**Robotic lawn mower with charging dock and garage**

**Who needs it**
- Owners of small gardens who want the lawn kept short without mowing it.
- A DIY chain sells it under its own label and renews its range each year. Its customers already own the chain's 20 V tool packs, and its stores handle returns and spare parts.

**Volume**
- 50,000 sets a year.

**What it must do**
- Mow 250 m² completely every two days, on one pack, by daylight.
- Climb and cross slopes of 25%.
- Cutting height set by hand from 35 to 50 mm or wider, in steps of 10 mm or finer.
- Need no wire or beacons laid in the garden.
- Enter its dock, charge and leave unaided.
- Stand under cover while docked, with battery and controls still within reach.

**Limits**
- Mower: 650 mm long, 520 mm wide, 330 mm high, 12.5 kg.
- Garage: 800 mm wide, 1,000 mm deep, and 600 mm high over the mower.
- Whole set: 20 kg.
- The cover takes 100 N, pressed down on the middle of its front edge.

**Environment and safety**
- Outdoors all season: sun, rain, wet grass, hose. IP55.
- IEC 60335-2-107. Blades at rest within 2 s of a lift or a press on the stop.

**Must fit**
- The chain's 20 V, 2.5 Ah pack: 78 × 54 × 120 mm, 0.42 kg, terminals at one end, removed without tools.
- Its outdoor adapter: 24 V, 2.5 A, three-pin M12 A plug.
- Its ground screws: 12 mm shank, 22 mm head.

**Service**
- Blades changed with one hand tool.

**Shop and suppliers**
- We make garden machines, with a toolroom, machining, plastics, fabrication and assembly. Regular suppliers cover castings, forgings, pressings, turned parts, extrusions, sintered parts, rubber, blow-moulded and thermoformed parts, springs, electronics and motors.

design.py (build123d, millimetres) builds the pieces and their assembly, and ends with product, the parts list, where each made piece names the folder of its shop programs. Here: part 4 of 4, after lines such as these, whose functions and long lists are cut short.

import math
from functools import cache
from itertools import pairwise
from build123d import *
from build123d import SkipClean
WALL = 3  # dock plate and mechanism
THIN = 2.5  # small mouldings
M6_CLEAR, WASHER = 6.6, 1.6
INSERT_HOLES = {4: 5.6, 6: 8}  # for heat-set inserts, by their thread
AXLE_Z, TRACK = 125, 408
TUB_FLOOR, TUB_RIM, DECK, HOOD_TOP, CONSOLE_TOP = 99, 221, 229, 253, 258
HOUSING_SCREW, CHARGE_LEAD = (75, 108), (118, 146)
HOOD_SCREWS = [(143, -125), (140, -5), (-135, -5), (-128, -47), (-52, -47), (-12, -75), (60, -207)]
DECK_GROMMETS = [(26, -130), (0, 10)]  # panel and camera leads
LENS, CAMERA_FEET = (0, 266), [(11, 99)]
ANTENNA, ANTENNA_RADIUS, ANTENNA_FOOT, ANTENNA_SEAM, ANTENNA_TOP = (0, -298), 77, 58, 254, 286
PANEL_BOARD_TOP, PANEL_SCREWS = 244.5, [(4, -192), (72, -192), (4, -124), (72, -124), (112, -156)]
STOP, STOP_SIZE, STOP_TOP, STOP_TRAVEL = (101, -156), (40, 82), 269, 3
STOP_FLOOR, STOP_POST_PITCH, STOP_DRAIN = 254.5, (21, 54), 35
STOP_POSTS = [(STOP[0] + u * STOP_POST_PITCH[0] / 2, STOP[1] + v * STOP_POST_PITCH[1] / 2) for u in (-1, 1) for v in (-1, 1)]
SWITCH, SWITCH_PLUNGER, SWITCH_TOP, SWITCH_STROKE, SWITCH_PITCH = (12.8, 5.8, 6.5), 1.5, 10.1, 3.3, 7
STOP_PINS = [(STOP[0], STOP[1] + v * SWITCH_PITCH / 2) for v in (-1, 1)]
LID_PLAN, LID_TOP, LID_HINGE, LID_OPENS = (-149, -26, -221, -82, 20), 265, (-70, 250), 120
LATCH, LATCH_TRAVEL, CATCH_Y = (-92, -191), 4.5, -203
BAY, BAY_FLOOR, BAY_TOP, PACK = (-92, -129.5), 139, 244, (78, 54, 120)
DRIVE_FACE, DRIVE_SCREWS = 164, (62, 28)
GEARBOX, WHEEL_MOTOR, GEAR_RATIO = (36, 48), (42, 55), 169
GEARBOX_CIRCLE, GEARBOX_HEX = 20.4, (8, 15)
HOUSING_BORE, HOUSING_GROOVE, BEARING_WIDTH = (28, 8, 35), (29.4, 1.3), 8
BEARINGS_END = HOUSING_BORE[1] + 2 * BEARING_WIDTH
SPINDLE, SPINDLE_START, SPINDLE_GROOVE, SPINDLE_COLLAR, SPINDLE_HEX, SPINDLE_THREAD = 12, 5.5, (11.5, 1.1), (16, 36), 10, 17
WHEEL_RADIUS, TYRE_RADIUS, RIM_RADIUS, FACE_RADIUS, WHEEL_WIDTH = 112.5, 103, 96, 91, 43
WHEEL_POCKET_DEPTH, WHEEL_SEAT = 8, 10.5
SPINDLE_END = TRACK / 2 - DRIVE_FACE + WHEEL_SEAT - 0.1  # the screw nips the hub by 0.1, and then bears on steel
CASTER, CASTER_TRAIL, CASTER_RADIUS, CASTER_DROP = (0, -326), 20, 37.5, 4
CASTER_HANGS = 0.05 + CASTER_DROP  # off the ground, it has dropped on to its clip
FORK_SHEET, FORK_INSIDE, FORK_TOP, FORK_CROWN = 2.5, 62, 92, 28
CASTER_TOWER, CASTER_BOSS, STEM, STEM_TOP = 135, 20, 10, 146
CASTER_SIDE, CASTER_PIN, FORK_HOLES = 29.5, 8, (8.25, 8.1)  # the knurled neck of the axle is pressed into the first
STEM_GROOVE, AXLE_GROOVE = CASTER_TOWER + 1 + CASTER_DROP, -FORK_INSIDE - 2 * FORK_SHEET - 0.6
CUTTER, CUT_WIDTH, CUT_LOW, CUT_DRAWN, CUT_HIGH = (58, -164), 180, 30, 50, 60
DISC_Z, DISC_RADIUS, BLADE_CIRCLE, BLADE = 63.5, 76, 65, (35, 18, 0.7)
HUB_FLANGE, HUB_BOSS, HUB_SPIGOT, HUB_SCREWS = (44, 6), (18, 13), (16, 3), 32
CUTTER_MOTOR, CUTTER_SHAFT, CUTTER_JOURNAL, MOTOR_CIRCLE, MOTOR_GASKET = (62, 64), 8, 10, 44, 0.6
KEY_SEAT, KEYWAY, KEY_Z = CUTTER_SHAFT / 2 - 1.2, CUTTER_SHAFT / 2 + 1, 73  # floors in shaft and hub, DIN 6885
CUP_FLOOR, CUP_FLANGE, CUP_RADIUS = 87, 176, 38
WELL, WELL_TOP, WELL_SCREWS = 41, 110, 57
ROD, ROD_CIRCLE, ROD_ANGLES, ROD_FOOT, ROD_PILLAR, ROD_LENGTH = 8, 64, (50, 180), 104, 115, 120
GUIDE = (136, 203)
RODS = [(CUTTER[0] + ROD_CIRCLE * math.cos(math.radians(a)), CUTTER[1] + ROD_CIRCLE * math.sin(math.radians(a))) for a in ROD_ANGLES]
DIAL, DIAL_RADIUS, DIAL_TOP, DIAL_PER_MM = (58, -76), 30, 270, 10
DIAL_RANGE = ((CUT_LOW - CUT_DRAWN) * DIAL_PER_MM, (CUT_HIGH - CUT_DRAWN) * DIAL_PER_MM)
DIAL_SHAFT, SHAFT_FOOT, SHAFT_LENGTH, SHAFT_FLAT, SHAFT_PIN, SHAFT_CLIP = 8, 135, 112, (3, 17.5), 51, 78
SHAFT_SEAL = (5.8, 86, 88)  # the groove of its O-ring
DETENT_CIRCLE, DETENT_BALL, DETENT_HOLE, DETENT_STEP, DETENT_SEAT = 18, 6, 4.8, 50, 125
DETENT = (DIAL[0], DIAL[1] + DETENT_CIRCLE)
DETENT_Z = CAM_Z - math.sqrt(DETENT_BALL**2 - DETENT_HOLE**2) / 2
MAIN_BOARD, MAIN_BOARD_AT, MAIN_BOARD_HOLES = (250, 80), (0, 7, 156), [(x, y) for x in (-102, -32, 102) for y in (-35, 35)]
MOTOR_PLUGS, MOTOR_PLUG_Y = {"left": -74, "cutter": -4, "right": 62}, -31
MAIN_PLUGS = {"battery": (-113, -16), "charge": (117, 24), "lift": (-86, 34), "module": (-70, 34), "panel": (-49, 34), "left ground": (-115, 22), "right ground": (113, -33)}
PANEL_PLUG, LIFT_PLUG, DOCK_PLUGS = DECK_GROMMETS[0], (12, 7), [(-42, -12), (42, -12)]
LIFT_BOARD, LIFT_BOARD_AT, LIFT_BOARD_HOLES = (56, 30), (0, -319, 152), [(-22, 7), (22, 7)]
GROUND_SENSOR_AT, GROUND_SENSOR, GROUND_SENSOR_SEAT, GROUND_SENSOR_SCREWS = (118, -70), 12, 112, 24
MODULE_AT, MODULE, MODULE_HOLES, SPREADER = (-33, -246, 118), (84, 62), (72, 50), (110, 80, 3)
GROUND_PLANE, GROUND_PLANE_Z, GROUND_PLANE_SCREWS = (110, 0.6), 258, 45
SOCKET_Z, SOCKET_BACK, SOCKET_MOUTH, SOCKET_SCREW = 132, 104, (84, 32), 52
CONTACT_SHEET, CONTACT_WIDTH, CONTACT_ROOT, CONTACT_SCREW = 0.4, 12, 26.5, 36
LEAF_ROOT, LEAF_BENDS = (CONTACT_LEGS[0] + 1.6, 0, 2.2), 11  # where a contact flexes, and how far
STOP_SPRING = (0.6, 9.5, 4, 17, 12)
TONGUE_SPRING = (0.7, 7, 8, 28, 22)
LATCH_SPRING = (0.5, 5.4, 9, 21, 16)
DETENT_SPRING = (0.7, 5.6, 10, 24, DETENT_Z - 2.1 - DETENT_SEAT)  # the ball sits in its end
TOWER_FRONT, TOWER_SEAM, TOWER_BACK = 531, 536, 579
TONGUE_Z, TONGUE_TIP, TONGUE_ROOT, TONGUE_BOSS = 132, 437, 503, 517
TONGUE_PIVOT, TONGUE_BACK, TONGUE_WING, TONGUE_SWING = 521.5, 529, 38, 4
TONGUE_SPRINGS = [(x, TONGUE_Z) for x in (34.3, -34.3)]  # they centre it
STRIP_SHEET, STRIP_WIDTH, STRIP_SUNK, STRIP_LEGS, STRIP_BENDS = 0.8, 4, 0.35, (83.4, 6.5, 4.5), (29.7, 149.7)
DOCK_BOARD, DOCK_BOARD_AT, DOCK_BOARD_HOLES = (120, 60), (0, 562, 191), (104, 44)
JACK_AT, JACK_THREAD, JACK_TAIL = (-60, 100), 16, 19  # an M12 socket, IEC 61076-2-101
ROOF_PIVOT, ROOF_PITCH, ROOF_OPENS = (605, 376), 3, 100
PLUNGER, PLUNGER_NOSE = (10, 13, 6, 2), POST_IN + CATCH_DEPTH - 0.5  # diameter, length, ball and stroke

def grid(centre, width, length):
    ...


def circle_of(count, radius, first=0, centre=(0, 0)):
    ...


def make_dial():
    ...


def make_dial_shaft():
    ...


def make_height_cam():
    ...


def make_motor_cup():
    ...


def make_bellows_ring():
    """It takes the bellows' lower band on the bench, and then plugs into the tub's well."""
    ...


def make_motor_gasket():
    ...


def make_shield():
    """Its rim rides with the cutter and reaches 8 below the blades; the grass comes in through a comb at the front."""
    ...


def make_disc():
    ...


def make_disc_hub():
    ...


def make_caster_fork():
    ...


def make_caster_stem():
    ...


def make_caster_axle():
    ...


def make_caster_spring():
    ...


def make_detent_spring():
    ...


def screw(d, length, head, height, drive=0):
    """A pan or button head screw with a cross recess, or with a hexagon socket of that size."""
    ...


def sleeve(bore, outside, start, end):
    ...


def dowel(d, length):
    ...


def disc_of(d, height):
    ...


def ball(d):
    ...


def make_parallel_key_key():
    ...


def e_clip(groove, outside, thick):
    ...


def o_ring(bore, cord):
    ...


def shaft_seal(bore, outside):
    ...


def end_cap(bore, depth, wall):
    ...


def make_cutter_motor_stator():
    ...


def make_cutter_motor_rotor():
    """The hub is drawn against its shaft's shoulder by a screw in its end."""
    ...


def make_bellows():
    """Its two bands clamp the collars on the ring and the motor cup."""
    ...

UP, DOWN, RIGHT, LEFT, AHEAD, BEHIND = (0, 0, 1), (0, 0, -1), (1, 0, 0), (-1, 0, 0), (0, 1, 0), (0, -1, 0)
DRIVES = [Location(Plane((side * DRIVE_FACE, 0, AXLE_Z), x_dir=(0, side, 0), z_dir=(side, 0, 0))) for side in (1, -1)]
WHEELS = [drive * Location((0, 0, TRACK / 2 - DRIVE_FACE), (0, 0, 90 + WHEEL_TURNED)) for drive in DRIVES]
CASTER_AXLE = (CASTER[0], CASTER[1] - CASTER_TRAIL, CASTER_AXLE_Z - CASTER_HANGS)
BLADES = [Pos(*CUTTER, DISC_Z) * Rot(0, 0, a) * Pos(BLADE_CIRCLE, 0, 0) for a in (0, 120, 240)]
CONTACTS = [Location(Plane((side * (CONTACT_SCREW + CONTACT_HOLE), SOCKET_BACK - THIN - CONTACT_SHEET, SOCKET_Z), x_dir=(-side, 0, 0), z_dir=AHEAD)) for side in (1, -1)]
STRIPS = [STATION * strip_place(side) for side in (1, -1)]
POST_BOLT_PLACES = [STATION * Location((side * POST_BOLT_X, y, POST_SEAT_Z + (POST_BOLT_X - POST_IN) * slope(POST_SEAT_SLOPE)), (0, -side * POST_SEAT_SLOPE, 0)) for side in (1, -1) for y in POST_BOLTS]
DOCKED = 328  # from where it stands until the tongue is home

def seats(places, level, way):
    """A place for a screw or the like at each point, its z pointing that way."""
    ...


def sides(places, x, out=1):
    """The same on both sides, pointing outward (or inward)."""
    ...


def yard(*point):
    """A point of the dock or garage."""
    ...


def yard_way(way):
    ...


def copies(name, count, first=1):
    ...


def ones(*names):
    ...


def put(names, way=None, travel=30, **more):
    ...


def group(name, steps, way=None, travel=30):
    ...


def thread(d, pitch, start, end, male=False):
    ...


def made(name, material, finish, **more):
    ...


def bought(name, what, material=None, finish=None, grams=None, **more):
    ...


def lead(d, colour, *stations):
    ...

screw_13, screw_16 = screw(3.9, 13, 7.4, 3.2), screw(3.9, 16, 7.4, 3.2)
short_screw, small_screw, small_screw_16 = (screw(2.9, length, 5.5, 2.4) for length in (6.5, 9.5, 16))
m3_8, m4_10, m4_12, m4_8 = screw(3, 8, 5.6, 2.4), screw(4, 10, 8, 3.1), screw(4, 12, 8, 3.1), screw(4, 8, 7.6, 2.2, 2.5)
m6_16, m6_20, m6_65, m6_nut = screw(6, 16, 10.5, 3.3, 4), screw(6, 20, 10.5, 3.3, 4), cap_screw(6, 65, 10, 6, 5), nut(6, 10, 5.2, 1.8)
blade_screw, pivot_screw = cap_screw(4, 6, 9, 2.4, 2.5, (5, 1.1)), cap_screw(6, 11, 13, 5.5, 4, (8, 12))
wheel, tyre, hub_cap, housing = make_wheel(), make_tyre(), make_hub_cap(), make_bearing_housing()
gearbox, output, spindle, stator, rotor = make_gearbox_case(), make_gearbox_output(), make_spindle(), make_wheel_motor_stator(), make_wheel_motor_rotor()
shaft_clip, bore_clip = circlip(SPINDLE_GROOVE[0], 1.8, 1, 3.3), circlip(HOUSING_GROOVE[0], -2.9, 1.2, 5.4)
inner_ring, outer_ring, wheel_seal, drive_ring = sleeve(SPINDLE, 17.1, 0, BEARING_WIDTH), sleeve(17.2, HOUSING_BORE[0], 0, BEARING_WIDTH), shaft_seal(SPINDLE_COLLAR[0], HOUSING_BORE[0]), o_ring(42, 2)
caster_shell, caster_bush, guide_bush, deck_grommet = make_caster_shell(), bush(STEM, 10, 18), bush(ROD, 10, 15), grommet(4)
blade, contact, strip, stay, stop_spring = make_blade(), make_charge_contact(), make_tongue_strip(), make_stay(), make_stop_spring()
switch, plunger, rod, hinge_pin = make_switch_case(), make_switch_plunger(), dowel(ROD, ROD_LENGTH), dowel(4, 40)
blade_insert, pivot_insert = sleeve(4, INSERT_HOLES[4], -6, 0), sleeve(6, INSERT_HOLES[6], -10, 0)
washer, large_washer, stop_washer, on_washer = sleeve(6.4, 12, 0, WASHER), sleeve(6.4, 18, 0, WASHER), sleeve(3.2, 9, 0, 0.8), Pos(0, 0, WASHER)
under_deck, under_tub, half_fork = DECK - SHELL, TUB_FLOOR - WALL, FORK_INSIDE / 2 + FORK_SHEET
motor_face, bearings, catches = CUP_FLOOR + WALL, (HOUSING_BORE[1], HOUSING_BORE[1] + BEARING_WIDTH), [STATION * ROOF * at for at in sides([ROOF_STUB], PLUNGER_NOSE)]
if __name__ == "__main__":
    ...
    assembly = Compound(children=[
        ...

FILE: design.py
        *[at * Pos(0, 0, BEARINGS_END) * bore_clip for at in DRIVES],  # Bearing clip
        *[at * stator for at in DRIVES],  # Wheel motor stator
        *[at * rotor for at in DRIVES],  # Wheel motor rotor
        *[at * housing for at in DRIVES],  # Bearing housing
        *[at * Pos(*p, 3.5) * m3_8 for at in DRIVES for p in circle_of(3, GEARBOX_CIRCLE / 2)],  # Gearbox screw
        *[at * Pos(0, 0, z) * outer_ring for at in DRIVES for z in bearings],  # Bearing outer ring
        *[at * Pos(0, 0, z) * inner_ring for at in DRIVES for z in bearings],  # Bearing inner ring
        *[at * Location((0, 0, HOUSING_BORE[2] - 0.6), (180, 0, 0)) * wheel_seal for at in DRIVES],  # Wheel seal
        *[at * Pos(0, 0, -1.3) * drive_ring for at in DRIVES],  # Drive ring
        *[at * Pos(*p, 3.5) * screw_13 for at in DRIVES for p in grid((0, 0), *DRIVE_SCREWS)],  # Drive screw
        *[at * wheel for at in WHEELS],  # Wheel
        *[at * tyre for at in WHEELS],  # Tyre
        *[at * Pos(0, 0, WHEEL_SEAT) * large_washer for at in WHEELS],  # Wheel washer
        *[at * Pos(0, 0, WHEEL_SEAT + WASHER) * m6_16 for at in WHEELS],  # Wheel screw
        *[at * hub_cap for at in WHEELS],  # Hub cap
        *[at * caster_bush for at in seats([CASTER], TUB_FLOOR, DOWN) + seats([CASTER], CASTER_TOWER, UP)],  # Caster bush
        Pos(*CASTER, -CASTER_HANGS) * make_caster_fork(),  # Caster fork-1
        Pos(*CASTER, -CASTER_HANGS) * make_caster_stem(),  # Caster stem-1
        Pos(*CASTER, FORK_TOP - CASTER_HANGS) * make_caster_spring(),  # Caster spring-1
        Pos(*CASTER, STEM_GROOVE + 0.05 - CASTER_HANGS) * e_clip(8, 16, 1),  # Stem clip-1
        Pos(*CASTER, STEM_TOP - CASTER_HANGS) * disc_of(6, 3),  # Lift magnet-1
        Pos(*CASTER, STEM_TOP - 21) * end_cap(CASTER_BOSS - 0.5, 25, 1.2),  # Stem cap-1
        *[Location(Plane(CASTER_AXLE, x_dir=peg, z_dir=way)) * caster_shell for peg, way in ((AHEAD, RIGHT), (BEHIND, LEFT))],  # Caster shell
        *[at * guide_bush for at in sides([CASTER_AXLE[1:]], CASTER_SIDE)],  # Axle bush
        Pos(*CASTER_AXLE) * Location((half_fork, 0, 0), (0, 90, 0)) * make_caster_axle(),  # Caster axle-1
        Pos(*CASTER_AXLE) * Location((-half_fork - 0.65, 0, 0), (0, -90, 0)) * e_clip(7, 14, 0.9),  # Axle clip-1
        *[Pos(*p, ROD_FOOT) * rod for p in RODS],  # Guide rod
        *[at * guide_bush for at in seats(RODS[:1], GUIDE[0], DOWN) + seats(RODS[:1], GUIDE[1], UP)],  # Guide bush
        Pos(*CUTTER) * make_motor_cup(),  # Motor cup-1
        Pos(*CUTTER) * make_bellows(),  # Bellows-1
        Pos(*CUTTER) * make_bellows_ring(),  # Bellows ring-1
        Pos(*CUTTER, WELL_TOP - 1.3) * o_ring(86, 2.5),  # Well ring-1
        *[at * small_screw for at in seats(circle_of(3, WELL_SCREWS, 0, CUTTER), WELL_TOP + WALL, UP)],  # Well screw
        Pos(*CUTTER, CUP_FLOOR + THIN) * make_motor_gasket(),  # Motor gasket-1
        Pos(*CUTTER, motor_face) * make_cutter_motor_stator(),  # Cutter motor stator-1
        Pos(*CUTTER, motor_face) * make_cutter_motor_rotor(),  # Cutter motor rotor-1
        Pos(*CUTTER, CUP_FLOOR - 6) * shaft_seal(CUTTER_JOURNAL, 22),  # Cutter seal-1
        *[at * m4_10 for at in seats(circle_of(3, MOTOR_CIRCLE / 2, 0, CUTTER), CUP_FLOOR, DOWN)],  # Motor screw
        Pos(*CUTTER) * make_shield(),  # Shield-1
        *[at * m4_12 for at in seats(circle_of(3, MOTOR_CIRCLE / 2, 60, CUTTER), CUP_FLOOR - THIN, DOWN)],  # Shield screw
        Pos(*CUTTER, DISC_Z + WALL) * make_disc_hub(),  # Disc hub-1
        Location((CUTTER[0] + KEY_SEAT, CUTTER[1], KEY_Z), (0, 90, 0)) * make_parallel_key_key(),  # Hub key-1
        seats([CUTTER], DISC_Z, DOWN)[0] * sleeve(4.3, 12, 0, 1),  # Hub washer-1
        seats([CUTTER], DISC_Z - 1, DOWN)[0] * screw(4, 10, 7.6, 2.2, 2.5),  # Hub screw-1
        Pos(*CUTTER, DISC_Z) * make_disc(),  # Disc-1
        *[at * m4_8 for at in seats(circle_of(3, HUB_SCREWS / 2, 30, CUTTER), DISC_Z, DOWN)],  # Disc screw
        *[at * Rot(180, 0, 0) * blade_insert for at in BLADES],  # Blade insert
        *[at * Pos(0, 0, -0.9) * blade for at in BLADES],  # Blade
        *[at * Rot(180, 0, 0) * blade_screw for at in BLADES],  # Blade screw
        Pos(*DIAL) * make_height_cam(),  # Height cam-1
        Pos(*DIAL, SHAFT_FOOT) * make_dial_shaft(),  # Dial shaft-1
        Location((DIAL[0] - 8, DIAL[1], SHAFT_FOOT + SHAFT_PIN), (0, 90, 0)) * dowel(3, 16),  # Cam pin-1
        Pos(*DIAL, SHAFT_FOOT + SHAFT_CLIP + 0.05) * e_clip(6, 12, 0.7),  # Shaft clip-1
        Pos(*DIAL, SHAFT_FOOT + sum(SHAFT_SEAL[1:]) / 2) * o_ring(5.5, 1.5),  # Dial ring-1
        Pos(*DIAL) * make_dial(),  # Dial-1
        Pos(*DETENT, DETENT_SEAT) * make_detent_spring(),  # Detent spring-1
        Pos(*DETENT, DETENT_Z) * ball(DETENT_BALL),  # Detent ball-1
    ])

    GREY, DARK, ORANGE, BLACK = "#4b4b4d plastic", "#353537 plastic", "#f4761a plastic", "black plastic"
    GEARMOTOR = "brushless motor 42 mm 18 V 25 W with Hall sensors, on a planetary gearbox 169:1, 4.5 N m"
    CUTTER_DRIVE = "brushless motor 62 mm 18 V 80 W 2800 rpm with Hall sensors, two 6000 bearings and a keyed shaft"
    CATCH = "press-fit ball plunger 10 x 13 with a knurled body, stainless, ball 6, stroke 2, 20 to 40 N"
    STOP_SWITCH = "sealed long-stroke switch IP67, 12.8 x 6.5 x 5.8, opens at 0.8 of 3.3 mm, 1 A, board pins"
    screws_13 = {"Hood screw": len(HOOD_SCREWS), "Nose screw": 6, "Housing screw": 2, "Socket screw": 2, "Pod screw": 2, "Pod foot screw": 4, "Antenna screw": 3, "Drive screw": 8}
    screws_16 = {"Cover screw": 10, "Guard screw": 4, "Skirt screw": 8}
    small_screws = {"Contact screw": 2, "Camera screw": 2, "Ground plane screw": 3, "Cap screw": 4, "Terminal screw": 2, "Panel screw": 5, "Main board screw": 6, "Lift board screw": 2, "Sensor screw": 4, "Well screw": 3}
    counts = screws_13 | screws_16 | small_screws

    def all_of(name):
        return copies(name, counts[name])

    pieces = {}
    for name in ("Foot right", "Foot left", "Post right", "Post left", "Brace", "Roof", "Skirt", "Skirt wing", "Front housing", "Guard", "Caster shell", "Shield"):
        pieces |= made(name, "PP", GREY)  # all PP is of a UV-stabilised grade
    for name in ("Tub", "Wheel", "Post panel right", "Post panel left"):
        pieces |= made(name, "PP-GF30", GREY)
    for name in ("Tyre", "Hub cap"):
        pieces |= made(name, "TPE", "#4b4b4d rubber")
    for name in ("Rim seal", "Bay gasket", "Battery pad", "Panel gasket", "Switch gasket"):
        pieces |= made(name, "foam", "black rubber")  # closed-cell EPDM
    for name in ("Cover", "Battery lid", "Antenna base"):
        pieces |= made(name, "ASA", GREY)
    for name in ("Tower body", "Tower front", "Tongue", "Hood", "Pod shell", "Pod base"):
        pieces |= made(name, "ASA", DARK)
    for name in ("Nose", "Dial", "Latch"):
        pieces |= made(name, "ASA", ORANGE)
    for name in ("Motor cup", "Bellows ring", "Disc"):
        pieces |= made(name, "PA6-GF30", BLACK)
    for name in ("Height cam", "Latch bolt"):
        pieces |= made(name, "acetal (POM)", "white plastic")
    for name in ("Main board", "Panel board", "Lift board", "Dock board"):
        pieces |= made(name, "FR4", "green plastic")
    for name in ("Stop spring", "Latch spring", "Detent spring", "Caster spring", "Tongue spring"):
        pieces |= made(name, "stainless steel 304", "stainless steel")

    for entry in (
        made("Dock plate", "PP", DARK),
        made("Bearing housing", "aluminium A380", "aluminium"),
        made("Motor gasket", "rubber EPDM", "black rubber"),
        made("Antenna cap", "ASA", "white plastic"),
        made("Stop button", "ASA", "#e8222b plastic"),
        made("Panel overlay", "PET", BLACK),
        made("Dock board jacket", "TPE", "black rubber"),  # a soft polyamide hot melt, moulded at low pressure
        made("Display pane", "PC", "clear"),
        made("Charge socket", "PBT-GF30 V0", BLACK),
        made("Charge contact", "phosphor bronze", "nickel", flexible=True),
        made("Tongue strip", "brass C260", "nickel"),
        made("Ground plane", "galvanised steel DX51D", "zinc steel"),
        made("Heat spreader", "aluminium 5052-H32", "aluminium"),
        made("Caster fork", "steel DC01", "zinc steel"),
        made("Caster stem", "cold-heading steel C10C", "zinc steel"),
        made("Caster axle", "stainless steel 304", "stainless steel"),
        made("Spindle", "bolt steel 23MnB4", "zinc steel", threads=[thread(6, 1, (0, 0, SPINDLE_END), (0, 0, SPINDLE_END - SPINDLE_THREAD))]),
        made("Dial shaft", "stainless steel 303", "stainless steel"),
        made("Blade", "stainless steel 420", "stainless steel"),
        made("Disc hub", "aluminium 6061-T6", "aluminium", threads=[thread(4, 0.7, (*p, 0), (*p, HUB_FLANGE[1])) for p in circle_of(3, HUB_SCREWS / 2, 30)]),
        bought("Gearbox", GEARMOTOR, "steel", "steel", 190, threads=[thread(3, 0.5, (*p, 0), (*p, -7)) for p in circle_of(3, GEARBOX_CIRCLE / 2)]),
        bought("Gearbox output", GEARMOTOR, "hardened steel", "steel", 160),
        bought("Wheel motor stator", GEARMOTOR, "steel", "zinc steel", 360),
        bought("Wheel motor rotor", GEARMOTOR, "steel", "blackened steel", 90),
        bought("Cutter motor stator", CUTTER_DRIVE, "steel", "blackened steel", 640, threads=[thread(4, 0.7, (*p, 0), (*p, 10)) for p in circle_of(6, MOTOR_CIRCLE / 2)]),
        bought("Cutter motor rotor", CUTTER_DRIVE, "steel", "steel", 240, threads=[thread(4, 0.7, (0, 0, DISC_Z + 0.5 - motor_face), (0, 0, DISC_Z + 11.5 - motor_face))]),
        bought("Hub key", "parallel key DIN6885 A 2 x 2 x 10, steel C45", "steel C45", "bright steel", 0.3),
        bought("Hub washer", "large washer ISO 7093 M4, stainless", "stainless steel", "stainless steel", 0.8),
        bought("Spindle clip", "shaft circlip DIN 471 12 x 1, groove 11.5 x 1.1", "spring steel", "blackened steel", 0.5, flexible=True),
        bought("Bearing clip", "bore circlip DIN 472 28 x 1.2, groove 29.4 x 1.3", "spring steel", "blackened steel", 1.8, flexible=True),
        bought("Ground sensor", "time-of-flight ground sensor 3.3 V 20 mA, on within 110 mm, IP67, with lead and plug", "ABS", BLACK, 8),
        bought("Catch body", CATCH, "stainless steel", "stainless steel", 5.5),
        bought("Catch ball", CATCH, "stainless steel", "stainless steel", 0.9),
        bought("Supply socket", "circular connector M12 A, 3 pins, panel, front mount, 250 V, 4 A, IP67, with potted leads", "brass", "nickel", 20.6, threads=[thread(JACK_THREAD, 1.5, (0, 0, -15), (0, 0, 0), True)]),
        bought("Socket nut", "panel nut M16 x 1.5, brass", "brass", "nickel", 2.8, threads=[thread(JACK_THREAD, 1.5, (0, 0, 0), (0, 0, 3))]),
        *[bought(f"{name} insert", f"heat-set insert M{d} x {length}, brass, for a hole of {INSERT_HOLES[d]}", "brass", "brass", grams, threads=[thread(d, pitch, (0, 0, 0), (0, 0, -length))]) for name, d, pitch, length, grams in (("Blade", 4, 0.7, 6, 0.8), ("Pivot", 6, 1, 10, 2.3))],
        bought("Battery", "lithium-ion tool battery 20 V 2.5 Ah, five cells, with protection and thermistor", "ABS", BLACK, 420),
        bought("Battery terminal", "terminal block for a 20 V tool battery, three blades, 20 A", "PA6", BLACK, 14),
        bought("Camera", "wide-angle camera module 5 V 1 W, IP67, on its bracket", "ABS", BLACK, 22),
        bought("Camera window", "glass window 21 x 1.2", "glass", "clear", 1),
        bought("Vision module", "computing module 5 V 5 W with RTK receiver and Wi-Fi, on spacers", "FR4", "green plastic", 70),
        bought("Patch antenna", "dual-band GNSS patch antenna 50 x 50, active, 3.3 V", "ceramic", "#d8cfae plastic", 110),
        bought("Stop switch", STOP_SWITCH, "pbt", BLACK, 0.5),
        bought("Switch plunger", STOP_SWITCH, "pbt", "red plastic", 0.01),
        bought("Bellows", "soft round bellows for seats of 87 and 79, five folds, 40 long when free, draws out to 80 with 5 N, with a band clamp on each collar", "rubber EPDM", "black rubber", 45),
        *[bought(f"Bearing {ring} ring", "deep groove ball bearing 6001-2RS, 12 x 28 x 8", "bearing steel 100Cr6", "steel", grams) for ring, grams in (("outer", 15), ("inner", 7))],
        bought("Wheel seal", "rotary shaft seal 16 x 28 x 7, type A, nbr", "rubber", "black rubber", 6),
        bought("Cutter seal", "rotary shaft seal 10 x 22 x 7, type A, nbr", "rubber", "black rubber", 4.5),
        bought("Caster bush", "flanged plain bush 10 x 12 x 10, flange 18, plastic", "acetal", "#c9b98a plastic", 0.7),
        *[bought(name, "flanged plain bush 8 x 10 x 10, flange 15, plastic", "acetal", "#c9b98a plastic", 0.6) for name in ("Guide bush", "Axle bush")],
        bought("Guide rod", "ground shaft 8 h6 x 120, stainless", "stainless steel", "stainless steel", 47),
        *[bought(f"{name} grommet", f"slit sealing grommet 15, for a 4 mm wall and {leads}", "rubber", "black rubber", 1.8, flexible=True) for name, leads in (("Deck", "a 4 mm lead"), ("Antenna", "a 2.8 mm lead"), ("Nose", "two 2.4 mm leads"))],
        bought("Stem cap", "push-on end cap for 20 mm, 25 deep", "rubber EPDM", "black rubber", 3),
        bought("Vent", "self-adhesive vent 19, membrane on a polyester backing, for an 8 mm hole, IP67", "PET", "white plastic", 0.1),
        bought("Stay", "coated steel cord 2 mm with a swaged eye and ball", "cord", "#3a3a3c plastic", 14, flexible=True),  # stainless wire rope in a nylon coat
        bought("Blade screw", "shoulder screw 5 x 1.1, M4, low head, stainless, with locking patch", "stainless steel", "stainless steel", 2, threads=[thread(4, 0.7, (0, 0, 0), (0, 0, -6), True)]),
        bought("Pivot screw", "shoulder screw 8 x 12, M6, ISO 7379, stainless, with locking patch", "stainless steel", "stainless steel", 11, threads=[thread(6, 1, (0, 0, 0), (0, 0, -11), True)]),
        bought("Lug pin", "grooved pin ISO 8740 4 x 40, stainless", "stainless steel", "stainless steel", 3.9),
        *[bought(name, "ISO2338 4x40", "stainless steel", "stainless steel") for name in ("Lid pin", "Tongue pin")],
        bought("Cam pin", "grooved pin ISO 8740 3 x 16, stainless", "stainless steel", "stainless steel", 0.9),
        *[bought(name, "large washer ISO 7093 M6", "steel", "zinc steel", 2.8) for name in ("Wheel washer", "Tower washer", "Post washer", "Brace nut washer", "Stay washer")],
        bought("Stop washer", "large washer ISO 7093 M3", "steel", "zinc steel", 0.3),
        bought("Brace screw", "ISO4762 M6x65", finish="blackened steel"),
        bought("Brace washer", "ISO7089 M6", finish="blackened steel"),
    ):
        pieces |= entry
    for what, names in {
        "TAPPING 3.9x13": screws_13,
        "TAPPING 3.9x16": [*screws_16, "Tower screw"],
        "TAPPING 2.9x9.5": [*small_screws, "Dock board screw", "Stop screw", "Latch screw"],
        "TAPPING 2.9x16": ["Module screw"],
        "TAPPING 2.9x6.5": ["Antenna side screw"],
        # the ring under a sealing screw's head is squeezed into the head's groove and isn't drawn
        "TAPPING 3.9x13 with sealing ring": ["Hood screw", "Pod foot screw", "Antenna screw"],
        "TAPPING 3.9x16 with sealing ring": ["Cover screw"],
        "TAPPING 2.9x9.5 with sealing ring": ["Cap screw"],
        "ISO7045 M3x8 with locking patch": ["Gearbox screw"],
        "ISO7045 M4x10 with locking patch": ["Motor screw"],
        "ISO7045 M4x12 with locking patch": ["Shield screw"],
        "ISO7380 M4x8 with locking patch": ["Disc screw"],
        "ISO7380 M6x16 with locking patch": ["Wheel screw"],
        "ISO7380 M4x10 with locking patch": ["Hub screw"],
        "ISO7380 M6x20": ["Post bolt", "Tower bolt"],
        "ISO7040 M6": ["Tower nut", "Post nut", "Brace nut"],
        "DIN6799 6": ["Shaft clip"],
        "DIN6799 7": ["Axle clip"],
        "DIN6799 8": ["Stem clip"],
        "ORING 42x2": ["Drive ring"],
        "ORING 5.5x1.5": ["Dial ring"],
        "ORING 12x2": ["Sensor ring"],
        "ORING 86x2.5": ["Well ring"],
        "ORING 139x3.5": ["Antenna ring"],
        "BALL 6": ["Detent ball"],
        "MAGNET 6x3": ["Lift magnet"],
    }.items():
        pieces |= {name: {"bought": what} for name in names}

    SIDES = [("right", 1, RIGHT), ("left", 2, LEFT)]
    bodies = {
        "station": ["Dock plate-1"],
        "tongue": ["Tongue-1", *copies("Tongue strip", 2)],
        "roof": ["Roof-1", *copies("Lug pin", 2), *copies("Catch body", 2)],
        **{f"{side} catch": [f"Catch ball-{k}"] for side, k, _ in SIDES},
        "mower": [
            *ones("Tub", "Rim seal", "Cover", "Nose grommet", "Hood", "Nose", "Front housing", "Charge socket", "Guard", "Skirt", "Skirt wing", "Bellows", "Bellows ring", "Well ring", "Detent spring", "Caster spring"),
            *ones("Pod shell", "Pod base", "Camera", "Camera window", "Antenna base", "Antenna side screw", "Antenna cap", "Antenna ring", "Ground plane", "Patch antenna"),
            *ones("Antenna grommet", "Vent", "Bay gasket", "Panel gasket", "Switch gasket", "Stem cap", "Battery terminal", "Panel overlay", "Display pane", "Panel board", "Main board", "Lift board", "Heat spreader", "Vision module"),
            *[copy for name in ("Charge contact", "Lid pin", "Stop switch", "Gearbox", "Wheel motor stator", "Bearing housing", "Bearing clip", "Wheel seal", "Drive ring", "Caster bush", "Guide rod", "Ground sensor", "Sensor ring") for copy in copies(name, 2)],
            *[copy for name in counts for copy in all_of(name)],
            *copies("Deck grommet", 2), *copies("Stop spring", 4), *copies("Module screw", 4), *copies("Gearbox screw", 6), *copies("Bearing outer ring", 4),
        ],
        **{f"{side} wheel": [f"{name}-{k}" for name in ("Wheel", "Tyre", "Hub cap", "Wheel washer", "Wheel screw", "Spindle", "Spindle clip", "Gearbox output")] + copies("Bearing inner ring", 2, 2 * k - 1) for side, k, _ in SIDES},
        **{f"{side} rotor": [f"Wheel motor rotor-{k}"] for side, k, _ in SIDES},
        "caster": ones("Caster fork", "Caster stem", "Stem clip", "Lift magnet", "Caster axle", "Axle clip"),
        "caster wheel": copies("Caster shell", 2) + copies("Axle bush", 2),
        "dial": ones("Dial", "Dial shaft", "Height cam", "Cam pin", "Shaft clip", "Dial ring"),
        "detent ball": ["Detent ball-1"],
        "cutter": ones("Motor cup", "Motor gasket", "Cutter motor stator", "Cutter seal", "Shield") + copies("Guide bush", 2) + copies("Motor screw", 3) + copies("Shield screw", 3),
        "disc": ones("Disc", "Disc hub", "Cutter motor rotor", "Hub key", "Hub washer", "Hub screw") + copies("Disc screw", 3) + copies("Blade insert", 3) + copies("Blade screw", 3),
        **{f"blade {k}": [f"Blade-{k}"] for k in (1, 2, 3)},
        "battery lid": ones("Battery lid", "Battery pad", "Latch spring"),
        "latch": ones("Latch", "Latch bolt", "Latch screw"),
        "battery": ["Battery-1"],
        "stop button": ["Stop button-1", *copies("Stop washer", 4), *copies("Stop screw", 4)],
        **{f"plunger {k}": [f"Switch plunger-{k}"] for k in (1, 2)},
    }

    def joint(name, kind, on, at, axis, limits=None, moves=None, **more):
        return {"name": name, "type": kind, "on": on, "moves": moves or name, "at": list(at), "axis": list(axis), **({"range": limits} if limits else {}), **more}

    joints = [
        joint("roof", "hinge", "station", yard(0, *ROOF_PIVOT), yard_way(LEFT), [0, ROOF_OPENS], holds_by=["Catch ball-1", "Post panel right-1"]),
        *[joint(f"{side} catch", "slide", "roof", at.position, -at.z_axis.direction, [0, PLUNGER[3]]) for (side, _, _), at in zip(SIDES, catches)],
        joint("tongue", "hinge", "station", yard(0, TONGUE_PIVOT, TONGUE_Z), UP, [-TONGUE_SWING, TONGUE_SWING]),
        # the mower is a free vehicle: its two wheels steer it along this line
        joint("travel", "slide", "station", (0, 0, AXLE_Z), AHEAD, [0, DOCKED], "mower", lifts_off=True, after={"caster.slide": CASTER_HANGS}),
        *[joint(f"{side} wheel", "hinge", "mower", (way[0] * TRACK / 2, 0, AXLE_Z), LEFT) for side, _, way in SIDES],
        *[joint(f"{side} rotor", "hinge", "mower", (way[0] * 90, 0, AXLE_Z), LEFT) for side, _, way in SIDES],
        joint("caster", "turn-slide", "mower", (*CASTER, TUB_FLOOR), UP, {"slide": [0, CASTER_HANGS], "turn": [-180, 180]}, holds_by="load"),  # it swivels without end
        joint("caster wheel", "hinge", "caster", CASTER_AXLE, LEFT),
        joint("height dial", "hinge", "mower", (*DIAL, HOOD_TOP), UP, list(DIAL_RANGE), "dial", holds_by=["Detent ball-1", "Height cam-1"]),
        joint("detent", "slide", "mower", (*DETENT, DETENT_Z), DOWN, [0, 1.4], "detent ball"),
        joint("cutter lift", "slide", "mower", (*RODS[0], sum(GUIDE) / 2), UP, [CUT_LOW - CUT_DRAWN, CUT_HIGH - CUT_DRAWN], "cutter"),
        joint("blade disc", "hinge", "cutter", (*CUTTER, DISC_Z), UP, moves="disc"),
        *[joint(f"blade {k}", "hinge", "disc", at.position, UP) for k, at in enumerate(BLADES, 1)],
        joint("battery lid", "hinge", "mower", (BAY[0], *LID_HINGE), LEFT, [0, LID_OPENS], after={"latch": LATCH_TRAVEL}, holds_by="hand"),
        joint("latch", "slide", "battery lid", (*LATCH, LID_TOP), AHEAD, [0, LATCH_TRAVEL]),
        # the lid's pad holds the pack down; with the lid open it lifts out
        joint("battery", "slide", "mower", (*BAY, BAY_FLOOR), UP, [0, PACK[2]], comes_out=True, lifts_off=True, after={"latch": LATCH_TRAVEL, "battery lid": LID_OPENS}),
        joint("stop button", "slide", "mower", (*STOP, STOP_TOP), DOWN, [0, STOP_TRAVEL]),
        *[joint(f"plunger {k}", "slide", "mower", (*p, PANEL_BOARD_TOP + 7), DOWN, [0, SWITCH_STROKE]) for k, p in enumerate(STOP_PINS, 1)],
    ]

    # Should a moulded seat be wide, the caster's bushes and the guide rods are still shut in by collar, clip and cover.
    joins = [
        ["Tongue pin-1", "Tower front-1", "press"],
        *[[strip, "Tongue-1", "glue"] for strip in copies("Tongue strip", 2)],
        *[[f"Post panel {side}-1", f"Post {side}-1", "weld"] for side, _, _ in SIDES],
        *[[f"Pivot insert-{k}", f"Post panel {side}-1", "press"] for side, k, _ in SIDES],
        *[[pin, "Roof-1", "press"] for pin in copies("Lug pin", 2) + copies("Catch body", 2)],
        *[[pin, "Cover-1", "press"] for pin in copies("Lid pin", 2)],
        *[[copy, "Tub-1", "press"] for copy in copies("Caster bush", 2) + copies("Guide rod", 2)],
        *[[copy, "Motor cup-1", "press"] for copy in [*copies("Guide bush", 2), "Cutter seal-1"]],
        *[[copy, "Disc-1", "press"] for copy in copies("Blade insert", 3)],
        *[[copy, "Panel board-1", "solder"] for copy in copies("Stop switch", 2)],
        *[[f"Bearing inner ring-{n}", f"Spindle-{(n + 1) // 2}", "press"] for n in (1, 2, 3, 4)],
        *[[f"{a}-{k}", f"{b}-{k}", how] for k in (1, 2) for a, b, how in (("Wheel seal", "Bearing housing", "press"), ("Tyre", "Wheel", "overmould"), ("Hub cap", "Wheel", "press"), ("Axle bush", "Caster shell", "press"))],
        *[["Bellows-1", seat, "clamp"] for seat in ones("Bellows ring", "Motor cup")],
        ["Caster shell-1", "Caster shell-2", "weld"],
        ["Caster stem-1", "Caster fork-1", "weld"],
        ["Caster axle-1", "Caster fork-1", "press"],
        ["Battery pad-1", "Battery lid-1", "glue"],
        ["Lift magnet-1", "Caster stem-1", "glue"],
        ["Cam pin-1", "Dial shaft-1", "press"],
        ["Dial-1", "Dial shaft-1", "press"],
        *[["Panel overlay-1", copy, "glue"] for copy in ones("Hood", "Display pane")],
        ["Camera window-1", "Pod base-1", "glue"],
        *[[copy, "Cover-1", "glue"] for copy in ones("Vent", "Bay gasket", "Panel gasket")],
        ["Stem cap-1", "Tub-1", "press"],
        ["Patch antenna-1", "Ground plane-1", "glue"],
        ["Dock board jacket-1", "Dock board-1", "overmould"],
    ]

    def drive_steps(k, out):
        # the bearings are pressed on the spindle on the bench; it then slides into the housing, and comes out again for service
        inward = [-v for v in out]
        cartridge = [put(f"Spindle-{k}"), *[put([f"Bearing outer ring-{n}", f"Bearing inner ring-{n}"], inward) for n in (2 * k, 2 * k - 1)], put(f"Spindle clip-{k}", inward)]
        unit = [put([f"{name}-{k}" for name in ("Gearbox", "Gearbox output", "Wheel motor stator", "Wheel motor rotor")]), put(f"Bearing housing-{k}", out, 40), put(copies("Gearbox screw", 3, 3 * k - 2), out, 55)]
        unit += [*group(f"spindle {k}", cartridge, out, 40), put(f"Bearing clip-{k}", out, 35), put(f"Wheel seal-{k}", out, 35)]
        return [put(f"Drive ring-{k}", out), *group(f"drive {k}", unit, out, 125), put(copies("Drive screw", 4, 4 * k - 3), out)]

    def wheel_steps(k, out):
        return [*group(f"wheel {k}", [put(f"Wheel-{k}"), put(f"Tyre-{k}", in_place="poured")], out, 50), put(f"Wheel washer-{k}", out), put(f"Wheel screw-{k}", out, 35), put(f"Hub cap-{k}", out)]

    def post_steps(side, k, out):
        inward, tilt = yard_way([-v for v in out]), POST_BOLT_PLACES[2 * k - 1].z_axis.direction
        post = [put(f"Post {side}-1"), put(f"Post panel {side}-1", inward), put(f"Pivot insert-{k}", inward)]
        nuts = [put(name, path=[list(tilt * 12), [v * 60 for v in inward]]) for name in copies("Post washer", 2, 2 * k + 3) + copies("Post nut", 2, 2 * k - 1)]
        bolts = [put(copies(name, 2, 2 * k - 1), -tilt, 90) for name in ("Post washer", "Post bolt")]
        return [put(f"Foot {side}-1", UP, 90), *group(f"post {side}", post, UP), *bolts, *nuts]

    front, back = yard_way(BEHIND), yard_way(AHEAD)
    tongue = [put("Tongue-1"), *[put(f"Tongue strip-{k}", at.x_axis.direction, 110) for k, at in enumerate(STRIPS, 1)]]
    tower_front = [put("Tower front-1"), *group("tongue", tongue, back, 105), put("Tongue pin-1", DOWN, 45), put(copies("Tongue spring", 2), back), *group("dock board", [put("Dock board-1"), put("Dock board jacket-1", in_place="poured")], back), put(copies("Dock board screw", 4), back)]
    tower_body = [put("Tower body-1"), put("Supply socket-1", back), put("Socket nut-1", front, 50)]
    cup = [put("Motor cup-1"), put("Guide bush-1", DOWN), put("Guide bush-2", UP), put("Motor gasket-1", UP, 130), put(ones("Cutter motor stator", "Cutter motor rotor"), UP, 130), put(copies("Motor screw", 3), DOWN), put("Cutter seal-1", DOWN)]
    cup += [put("Hub key-1", RIGHT), put("Bellows-1", DOWN, 120), put("Bellows ring-1", DOWN, 70), put("Well ring-1", DOWN, 55)]  # both bands are closed on the bench
    shaft = [put("Dial shaft-1"), put("Dial ring-1", UP), put("Cam pin-1", RIGHT), put("Shaft clip-1", LEFT)]
    caster = [put("Caster fork-1"), put("Caster stem-1", UP), put("Lift magnet-1", UP), put("Caster spring-1", UP, 70)]
    caster += [*group("caster ball", [put("Caster shell-1"), put("Caster shell-2", LEFT), put("Axle bush-1", RIGHT), put("Axle bush-2", LEFT)], DOWN, 60), put("Caster axle-1", RIGHT, 80), put("Axle clip-1", DOWN)]
    lid = [put("Battery lid-1"), put("Battery pad-1", DOWN, 45), put("Latch-1", UP), put("Latch spring-1", DOWN, 50), put("Latch bolt-1", DOWN, 50), put("Latch screw-1", DOWN, 50)]
    panel = [put("Panel board-1"), *[put([f"Stop switch-{k}", f"Switch plunger-{k}"], UP) for k in (1, 2)], put("Switch gasket-1", UP)]
    hood = [put("Hood-1"), put(copies("Stop spring", 4), UP), put("Stop button-1", UP), put(copies("Stop washer", 4), DOWN), put(copies("Stop screw", 4), DOWN, 40), *group("panel", panel, DOWN, 35), put(all_of("Panel screw"), DOWN), *group("overlay", [put("Panel overlay-1"), put("Display pane-1", DOWN)], UP)]
    pod = [put("Pod base-1"), put("Camera-1", path=[[0, -14, 0], [0, 0, 50]]), put(all_of("Camera screw"), UP, 50), put("Camera window-1", AHEAD), put("Pod shell-1", UP, 70), put(all_of("Pod screw"), DOWN, 70)]
    antenna = [put("Antenna base-1"), put("Antenna side screw-1", BEHIND), put("Ground plane-1", UP), put(all_of("Ground plane screw"), UP), put("Patch antenna-1", UP), put("Antenna ring-1", UP), put("Antenna cap-1", UP), put(all_of("Cap screw"), DOWN, 40)]
    cover = [
        put("Cover-1"), put([*copies("Deck grommet", 2), *ones("Antenna grommet", "Vent", "Bay gasket", "Panel gasket")], UP, 40), put("Rim seal-1", DOWN, 120),
        put("Battery terminal-1", DOWN), put(all_of("Terminal screw"), DOWN), put("Battery-1", UP, 130),
        {"group": "lid", "steps": lid}, put("@lid", path=[[0, 3, 0], [0, 0, 45]]), put("Lid pin-1", LEFT, 45), put("Lid pin-2", RIGHT, 45),
        *group("hood", hood, UP, 50), put(all_of("Hood screw"), DOWN, 120),
        put("Nose-1", UP, 100), put(all_of("Nose screw"), DOWN, 90),
        *group("pod", pod, UP, 50), put(all_of("Pod foot screw"), DOWN, 90),
        *group("antenna", antenna, UP), put(all_of("Antenna screw"), DOWN, 60),
    ]
    nose_box = [put("Charge socket-1"), put(copies("Charge contact", 2), BEHIND, 50), put(all_of("Contact screw"), BEHIND)]
    nose_box = [put("Front housing-1"), *group("socket", nose_box, BEHIND, 100), put(all_of("Socket screw"), BEHIND, 100)]
    disc = [put("Disc-1"), put(copies("Blade insert", 3), DOWN), put(copies("Blade", 3), DOWN), put(copies("Blade screw", 3), DOWN)]
    mower = [
        put("Tub-1"), put("Caster bush-1", DOWN), put("Caster bush-2", UP, 110), put(copies("Guide rod", 2), UP, 130), put("Nose grommet-1", BEHIND),
        *drive_steps(1, RIGHT), *drive_steps(2, LEFT),
        put("Detent spring-1", UP, 110), put("Detent ball-1", UP, 100), put("Height cam-1", UP, 100), *group("dial shaft", shaft, UP, 100),
        *group("cup", cup, UP, 170), put(all_of("Well screw"), UP, 130),
        put(copies("Sensor ring", 2), UP, 120), put(copies("Ground sensor", 2), UP, 130), put(all_of("Sensor screw"), UP, 120),
        put("Skirt-1", DOWN, 130), put("Skirt wing-1", DOWN, 130), put(all_of("Skirt screw"), DOWN, 50),
        *group("caster", caster, DOWN, 60), put("Stem clip-1", path=[[-20, 0, 0], [0, 0, 100]]), put("Stem cap-1", UP, 110),
        put("Lift board-1", UP, 90), put(all_of("Lift board screw"), UP, 90),
        put("Heat spreader-1", UP, 120), put("Vision module-1", UP, 120), put(copies("Module screw", 4), UP, 120),
        put("Main board-1", UP, 90), put(all_of("Main board screw"), UP, 90),
        *group("front", nose_box, AHEAD, 40), put(all_of("Housing screw"), AHEAD, 120),  # its leads are plugged in while the tub is open
        *group("cover", cover, UP, 140), put(all_of("Cover screw"), DOWN, 130), put("Dial-1", UP, 40),
        put("Guard-1", DOWN, 40), put(all_of("Guard screw"), DOWN),
        put("Shield-1", DOWN, 50), put(copies("Shield screw", 3), DOWN, 40), put("Disc hub-1", DOWN), put("Hub washer-1", DOWN), put("Hub screw-1", DOWN),
        *group("disc", disc, DOWN), put(copies("Disc screw", 3), DOWN),
        *wheel_steps(1, RIGHT), *wheel_steps(2, LEFT),
    ]
    order = [
        put("Dock plate-1"), *group("tower body", tower_body, UP), put(copies("Tower washer", 2), DOWN), put(copies("Tower bolt", 2), DOWN, 40),
        *[put(pair, path=[[0, 0, 15], [v * 50 for v in front]]) for pair in (copies("Tower washer", 2, 3), copies("Tower nut", 2))],
        *group("tower front", tower_front, front, 40), put(copies("Tower screw", 4), back, 50),
        *post_steps(*SIDES[0]), *post_steps(*SIDES[1]),
        put("Brace-1", back, 60), *[put(copies(name, 2, 2 * k - 1), yard_way(out), 80) for name in ("Brace washer", "Brace screw") for _, k, out in SIDES],
        *[put(copies(name, 2, 2 * k - 1), path=[[-14 * v for v in yard_way(out)], [v * 30 for v in back]]) for name in ("Brace nut washer", "Brace nut") for _, k, out in SIDES],
        *group("roof", [put("Roof-1"), *[put([f"Catch body-{k}", f"Catch ball-{k}"], yard_way(out)) for _, k, out in SIDES]], front, 80),
        *[put(f"Pivot screw-{k}", yard_way([-v for v in out]), 36) for _, k, out in SIDES],
        # each stay, with its washer captive on it, is threaded eye first out through its post's slot
        *[put(f"Stay washer-{k}", path=[[v * 10 for v in back], [-50 * v for v in yard_way(out)]]) for _, k, out in SIDES],
        put(copies("Stay", 2), in_place="threaded"), *[put(f"Lug pin-{k}", yard_way(out), 45) for _, k, out in SIDES],
        *group("mower", mower, BEHIND, 320),
    ]

    def plug(x, y):
        return ("mower", (x + MAIN_BOARD_AT[0], y + MAIN_BOARD_AT[1], MAIN_BOARD_AT[2] + 8), DOWN)

    def via(*stations):
        return [("mower", *station) for station in stations]

    def sensor_top(side):
        return (side * GROUND_SENSOR_AT[0], GROUND_SENSOR_AT[1], GROUND_SENSOR_SEAT + GROUND_SENSOR)

    def in_tower(*stations):
        return [("station", yard(*point), yard_way(way)) for point, way in stations]

    def on_strip(at):
        return ("tongue", (at * Pos(0, 0, STRIP_SHEET / 2)).position, yard_way(BEHIND))

    motor_end, port = DRIVE_FACE - GEARBOX[1] - WHEEL_MOTOR[1], [(MODULE_AT[0] + 20, MODULE_AT[1] + y, MODULE_AT[2] + SPREADER[2] + 12) for y in (14, 0, -14)]
    cables = [
        lead(5, "red", *via(((BAY[0], BAY[1] + 7, BAY_FLOOR - 12), AHEAD), ((-98, -88, 129), (0, 0.95, 0.3)), ((-110, -56, 165), (-0.2, 0.4, 0.9)), ((-113, -30, 198), AHEAD)), plug(*MAIN_PLUGS["battery"])),
        lead(5, "black", *via(((-motor_end, 0, 135), RIGHT), ((-43, -18, 135), BEHIND), ((-43, -44, 160), UP), ((-56, -36, 194), (-0.8, 0.6, 0))), plug(MOTOR_PLUGS["left"], MOTOR_PLUG_Y)),
        lead(5, "black", *via(((motor_end, 0, 135), LEFT), ((34, -18, 135), BEHIND), ((22, -42, 160), UP), ((42, -32, 194), RIGHT)), plug(MOTOR_PLUGS["right"], MOTOR_PLUG_Y)),
        lead(6, "black", ("cutter", (CUTTER[0] - 10, CUTTER[1] + 10, CUP_FLOOR + WALL + CUTTER_MOTOR[1]), UP), ("cutter", (20, -142, 196), (-0.9, 0.4, 0)), *via(((-16, -100, 186), AHEAD), ((-8, -50, 198), AHEAD)), plug(MOTOR_PLUGS["cutter"], MOTOR_PLUG_Y)),
        lead(4, "grey", *via(((*PANEL_PLUG, PANEL_BOARD_TOP - 7), DOWN), ((*PANEL_PLUG, DECK - 7), DOWN), ((14, -100, 209), (-0.4, 0.9, 0)), ((-42, 12, 200), AHEAD)), plug(*MAIN_PLUGS["panel"])),
        lead(4, "grey", *via((port[1], UP), ((-32, -205, 168), AHEAD), ((-36, -90, 182), AHEAD), ((-66, 12, 204), AHEAD)), plug(*MAIN_PLUGS["module"])),
        lead(4, "grey", *via(((LIFT_BOARD_AT[0] + LIFT_PLUG[0], LIFT_BOARD_AT[1] + LIFT_PLUG[1], LIFT_BOARD_AT[2] + 7), UP), ((-2, -275, 186), (-0.5, 0.85, 0)), ((-40, -200, 184), AHEAD), ((-42, -90, 196), AHEAD), ((-82, 12, 202), AHEAD)), plug(*MAIN_PLUGS["lift"])),
        lead(3, "grey", *via((sensor_top(-1), UP), ((-124, -62, 165), (0, 0.4, 0.9)), ((-124, -20, 190), AHEAD), ((-118, 12, 188), AHEAD)), plug(*MAIN_PLUGS["left ground"])),
        lead(3, "grey", *via((sensor_top(1), UP), ((116, -64, 165), (0, 0.2, 1)), ((114, -44, 186), AHEAD)), plug(*MAIN_PLUGS["right ground"])),
        lead(4, "black", *via(((LENS[0], CAMERA_FEET[0][1] + 5, LENS[1]), BEHIND), ((0, 28, 254), BEHIND), ((*DECK_GROMMETS[1], DECK + 3), DOWN), ((*DECK_GROMMETS[1], DECK - 7), DOWN), ((-14, -20, 209), (-0.3, -0.95, 0)), ((-28, -190, 206), BEHIND), (port[0], DOWN))),
        lead(2.8, "black", *via(((*ANTENNA, GROUND_PLANE_Z + GROUND_PLANE[1]), DOWN), ((*ANTENNA, DECK - 8), DOWN), ((-14, -275, 172), (0, 0.5, -0.85)), (port[2], DOWN))),
        *[
            lead(2.4, colour, *via(((side * CONTACT_SCREW, SOCKET_BACK - 5, SOCKET_Z), BEHIND), ((side * CONTACT_SCREW + 14, 86 + 2 * side, 138), RIGHT), ((CHARGE_LEAD[0] - 14, 84 + 2 * side, CHARGE_LEAD[1]), RIGHT), ((CHARGE_LEAD[0] - 2 * side, 62, CHARGE_LEAD[1]), BEHIND), ((CHARGE_LEAD[0] - 2 * side, 48, CHARGE_LEAD[1]), BEHIND), ((125 - 2 * side, 28, 146), (0.6, -0.8, 0)), ((135, 17 + 2 * side, 164), UP), ((127, 26 + 2 * side, 186), LEFT)), plug(MAIN_PLUGS["charge"][0], MAIN_PLUGS["charge"][1] + 2 * side))
            for side, colour in ((1, "red"), (-1, "black"))
        ],
        lead(4, "black", *in_tower(((JACK_AT[0], TOWER_BACK - JACK_TAIL, JACK_AT[1]), BEHIND), ((-54, 545, 118), UP), ((-40, 544, 160), UP), ((DOCK_PLUGS[0][0], DOCK_BOARD_AT[1] - 9, DOCK_BOARD_AT[2] + DOCK_PLUGS[0][1]), AHEAD))),
        *[
            lead(2.4, colour, *in_tower(((DOCK_PLUGS[1][0] + 2 * side, DOCK_BOARD_AT[1] - 9, DOCK_BOARD_AT[2] + DOCK_PLUGS[1][1]), BEHIND), ((38 + 2 * side, 543, 166), DOWN), ((side * 20 + 2, 550, 146), DOWN)), on_strip(at))
            for side, colour, at in zip((1, -1), ("red", "black"), STRIPS)
        ],
    ]

    rolled = math.degrees(DOCKED / WHEEL_RADIUS)
    product = {
        "name": "Robotic lawn mower with dock and folding garage",
        "yearly": 50000,
        "pieces": pieces,
        "bodies": bodies,
        "joins": joins,
        "joints": joints,
        "drives": [
            *[{"joint": f"{side} wheel", "by": [f"Wheel motor stator-{k}", f"Wheel motor rotor-{k}"], "rated": 4.5, "peak": 8, "speed": 180} for side, k, _ in SIDES],
            {"joint": "blade disc", "by": ones("Cutter motor stator", "Cutter motor rotor"), "rated": 0.27, "peak": 0.5, "speed": 16800},
        ],
        "couples": [{"follows": f"{side} rotor", "drive": f"{side} wheel", "ratio": GEAR_RATIO, "between": [f"Wheel motor rotor-{k}", f"Gearbox output-{k}"], "unit": True} for side, k, _ in SIDES],
        "followers": [
            {"joint": "cutter lift", "between": ["Motor cup-1", "Height cam-1"], "toward": -1},
            {"joint": "detent", "between": ["Detent ball-1", "Height cam-1"], "toward": -1},
            *[{"joint": f"{side} contact", "between": [f"{side} contact", f"Tongue strip-{k}"], "toward": -1} for side, k, _ in SIDES],
            *[{"joint": f"{side} catch", "between": [f"Catch ball-{k}", f"Post panel {side}-1"], "toward": -1} for side, k, _ in SIDES],
            *[{"joint": f"plunger {k}", "between": [f"Switch plunger-{k}", "Stop button-1"], "toward": -1} for k in (1, 2)],
        ],
        "stops": [
            {"joint": "roof", "at": ROOF_OPENS, "between": ["Roof-1", "Post panel right-1"]},
            *[{"joint": "tongue", "at": end, "between": ["Tongue-1", "Tower front-1"]} for end in (-TONGUE_SWING, TONGUE_SWING)],
            {"joint": "travel", "at": DOCKED, "between": ["Charge socket-1", "Tongue-1"]},
            *[{"joint": "height dial", "at": end, "between": ["Height cam-1", "Tub-1"]} for end in DIAL_RANGE],
            {"joint": "battery", "at": 0, "between": ["Battery-1", "Cover-1"]},
            {"joint": "battery lid", "at": LID_OPENS, "between": ["Battery lid-1", "Hood-1"]},
            {"joint": "stop button", "at": STOP_TRAVEL, "between": ["Stop button-1", "Hood-1"]},
        ],
        "slings": [*[[name, "station", "roof"] for name in copies("Stay", 2)], ["Bellows-1", "mower", "cutter"]],
        # the charge contacts stand free until the tongue spreads them by 3.5 mm each, at about 2.7 N
        "limbs": [
            {"name": f"{side} contact", "of": f"Charge contact-{k}", "box": [[0, -CONTACT_WIDTH, LEAF_ROOT[2]], [50, CONTACT_WIDTH, 50]], "at": list((CONTACTS[k - 1] * Pos(*LEAF_ROOT)).position), "axis": [0, 0, -out[0]], "range": [0, LEAF_BENDS]}
            for side, k, out in SIDES
        ],

        "springs": [
            *[{"copy": f"Stop spring-{k}", "from": ["mower", [*p, STOP_FLOOR]], "to": ["stop button", [*p, STOP_FLOOR + STOP_SPRING[4]]]} for k, p in enumerate(STOP_POSTS, 1)],
            *[{"copy": f"Tongue spring-{k}", "from": ["tongue", yard(x, TONGUE_BACK, z)], "to": ["station", yard(x, TONGUE_BACK + TONGUE_SPRING[4], z)]} for k, (x, z) in enumerate(TONGUE_SPRINGS, 1)],
            {"copy": "Caster spring-1", "from": ["caster", [*CASTER, FORK_TOP - CASTER_HANGS]], "to": ["mower", [*CASTER, TUB_FLOOR]]},
            {"copy": "Latch spring-1", "from": ["latch", [LATCH[0], LATCH[1] + 12.1, LID_TOP - 6]], "to": ["battery lid", [LATCH[0], LATCH[1] + 12.1 + LATCH_SPRING[4], LID_TOP - 6]]},
            {"copy": "Detent spring-1", "from": ["mower", [*DETENT, DETENT_SEAT]], "to": ["detent ball", [*DETENT, DETENT_SEAT + DETENT_SPRING[4]]]},
        ],
        # Rails: battery, 18 V (21 V full), 16 A at the drives' peak, on a 30 A plug and a 20 A blade fuse; through the main switch, or from
        # the dock, 5 V 3 A (vision module, Hall sensors, sounder) and 3.3 V 0.5 A (controller, panel, sensors); 15 V 0.1 A (gate drivers).
        # Dock: 24 V 2.5 A through the tongue, to a charger on the main board (1.5 A, 21.0 V) that needs no controller.
        # Each motor has a three-phase bridge of 60 V MOSFETs with a shunt and its own enable on the main board, and one black lead with its
        # phases and Hall sensors: wheels 1.5 A, 2.7 A peak (10 A plugs); cutter 5.5 A, 10.2 A peak (18 A plug). The bridges brake them.
        # Stop button: two opening contacts on the grey panel lead each clear a latch, which only the start key sets again;
        # one latch brakes all three motors, the other then takes the gate supply away.
        # Lift board and two ground sensors: grey leads; unless all three report ground, gates brake the cutter, whatever the controller does.
        # Camera and antenna: black leads to the vision module, whose grey lead carries 5 V and a serial line.
        # The inertial sensor, for tilt and bumps, and the sounder are on the main board. It has no rain electrodes
        # Panel, camera, antenna, battery and charge leads are 150 mm longer than drawn, so that their plugs can be reached
        "cables": cables,
        "order": order,
        "show": [
            {"move": {"height dial": -200, "blade disc": 720, "caster.slide": CASTER_HANGS}, "seconds": 1.2},
            {"move": {"travel": DOCKED, "right wheel": rolled, "left wheel": rolled, "caster wheel": rolled * 3, "blade disc": 3600}, "seconds": 2.5},
            {"move": {"roof": ROOF_OPENS, "height dial": 100}, "seconds": 1.5},
        ],
        "mounted": ["Dock plate-1", "Foot right-1", "Foot left-1"],  # by ground screws in the lawn, which aren't drawn
        "stands": False,
        # the mower's tub, battery bay and panel are hose-proof (IPX5); the dock's tower drains, and its board is moulded in
        # the dock's supply lead has an IP67 plug between board and socket, which isn't drawn; nor is the resin over the joints on the tongue's strips
        "spec": {"grams": 16600, "volts": 20, "ip": 55},
    }
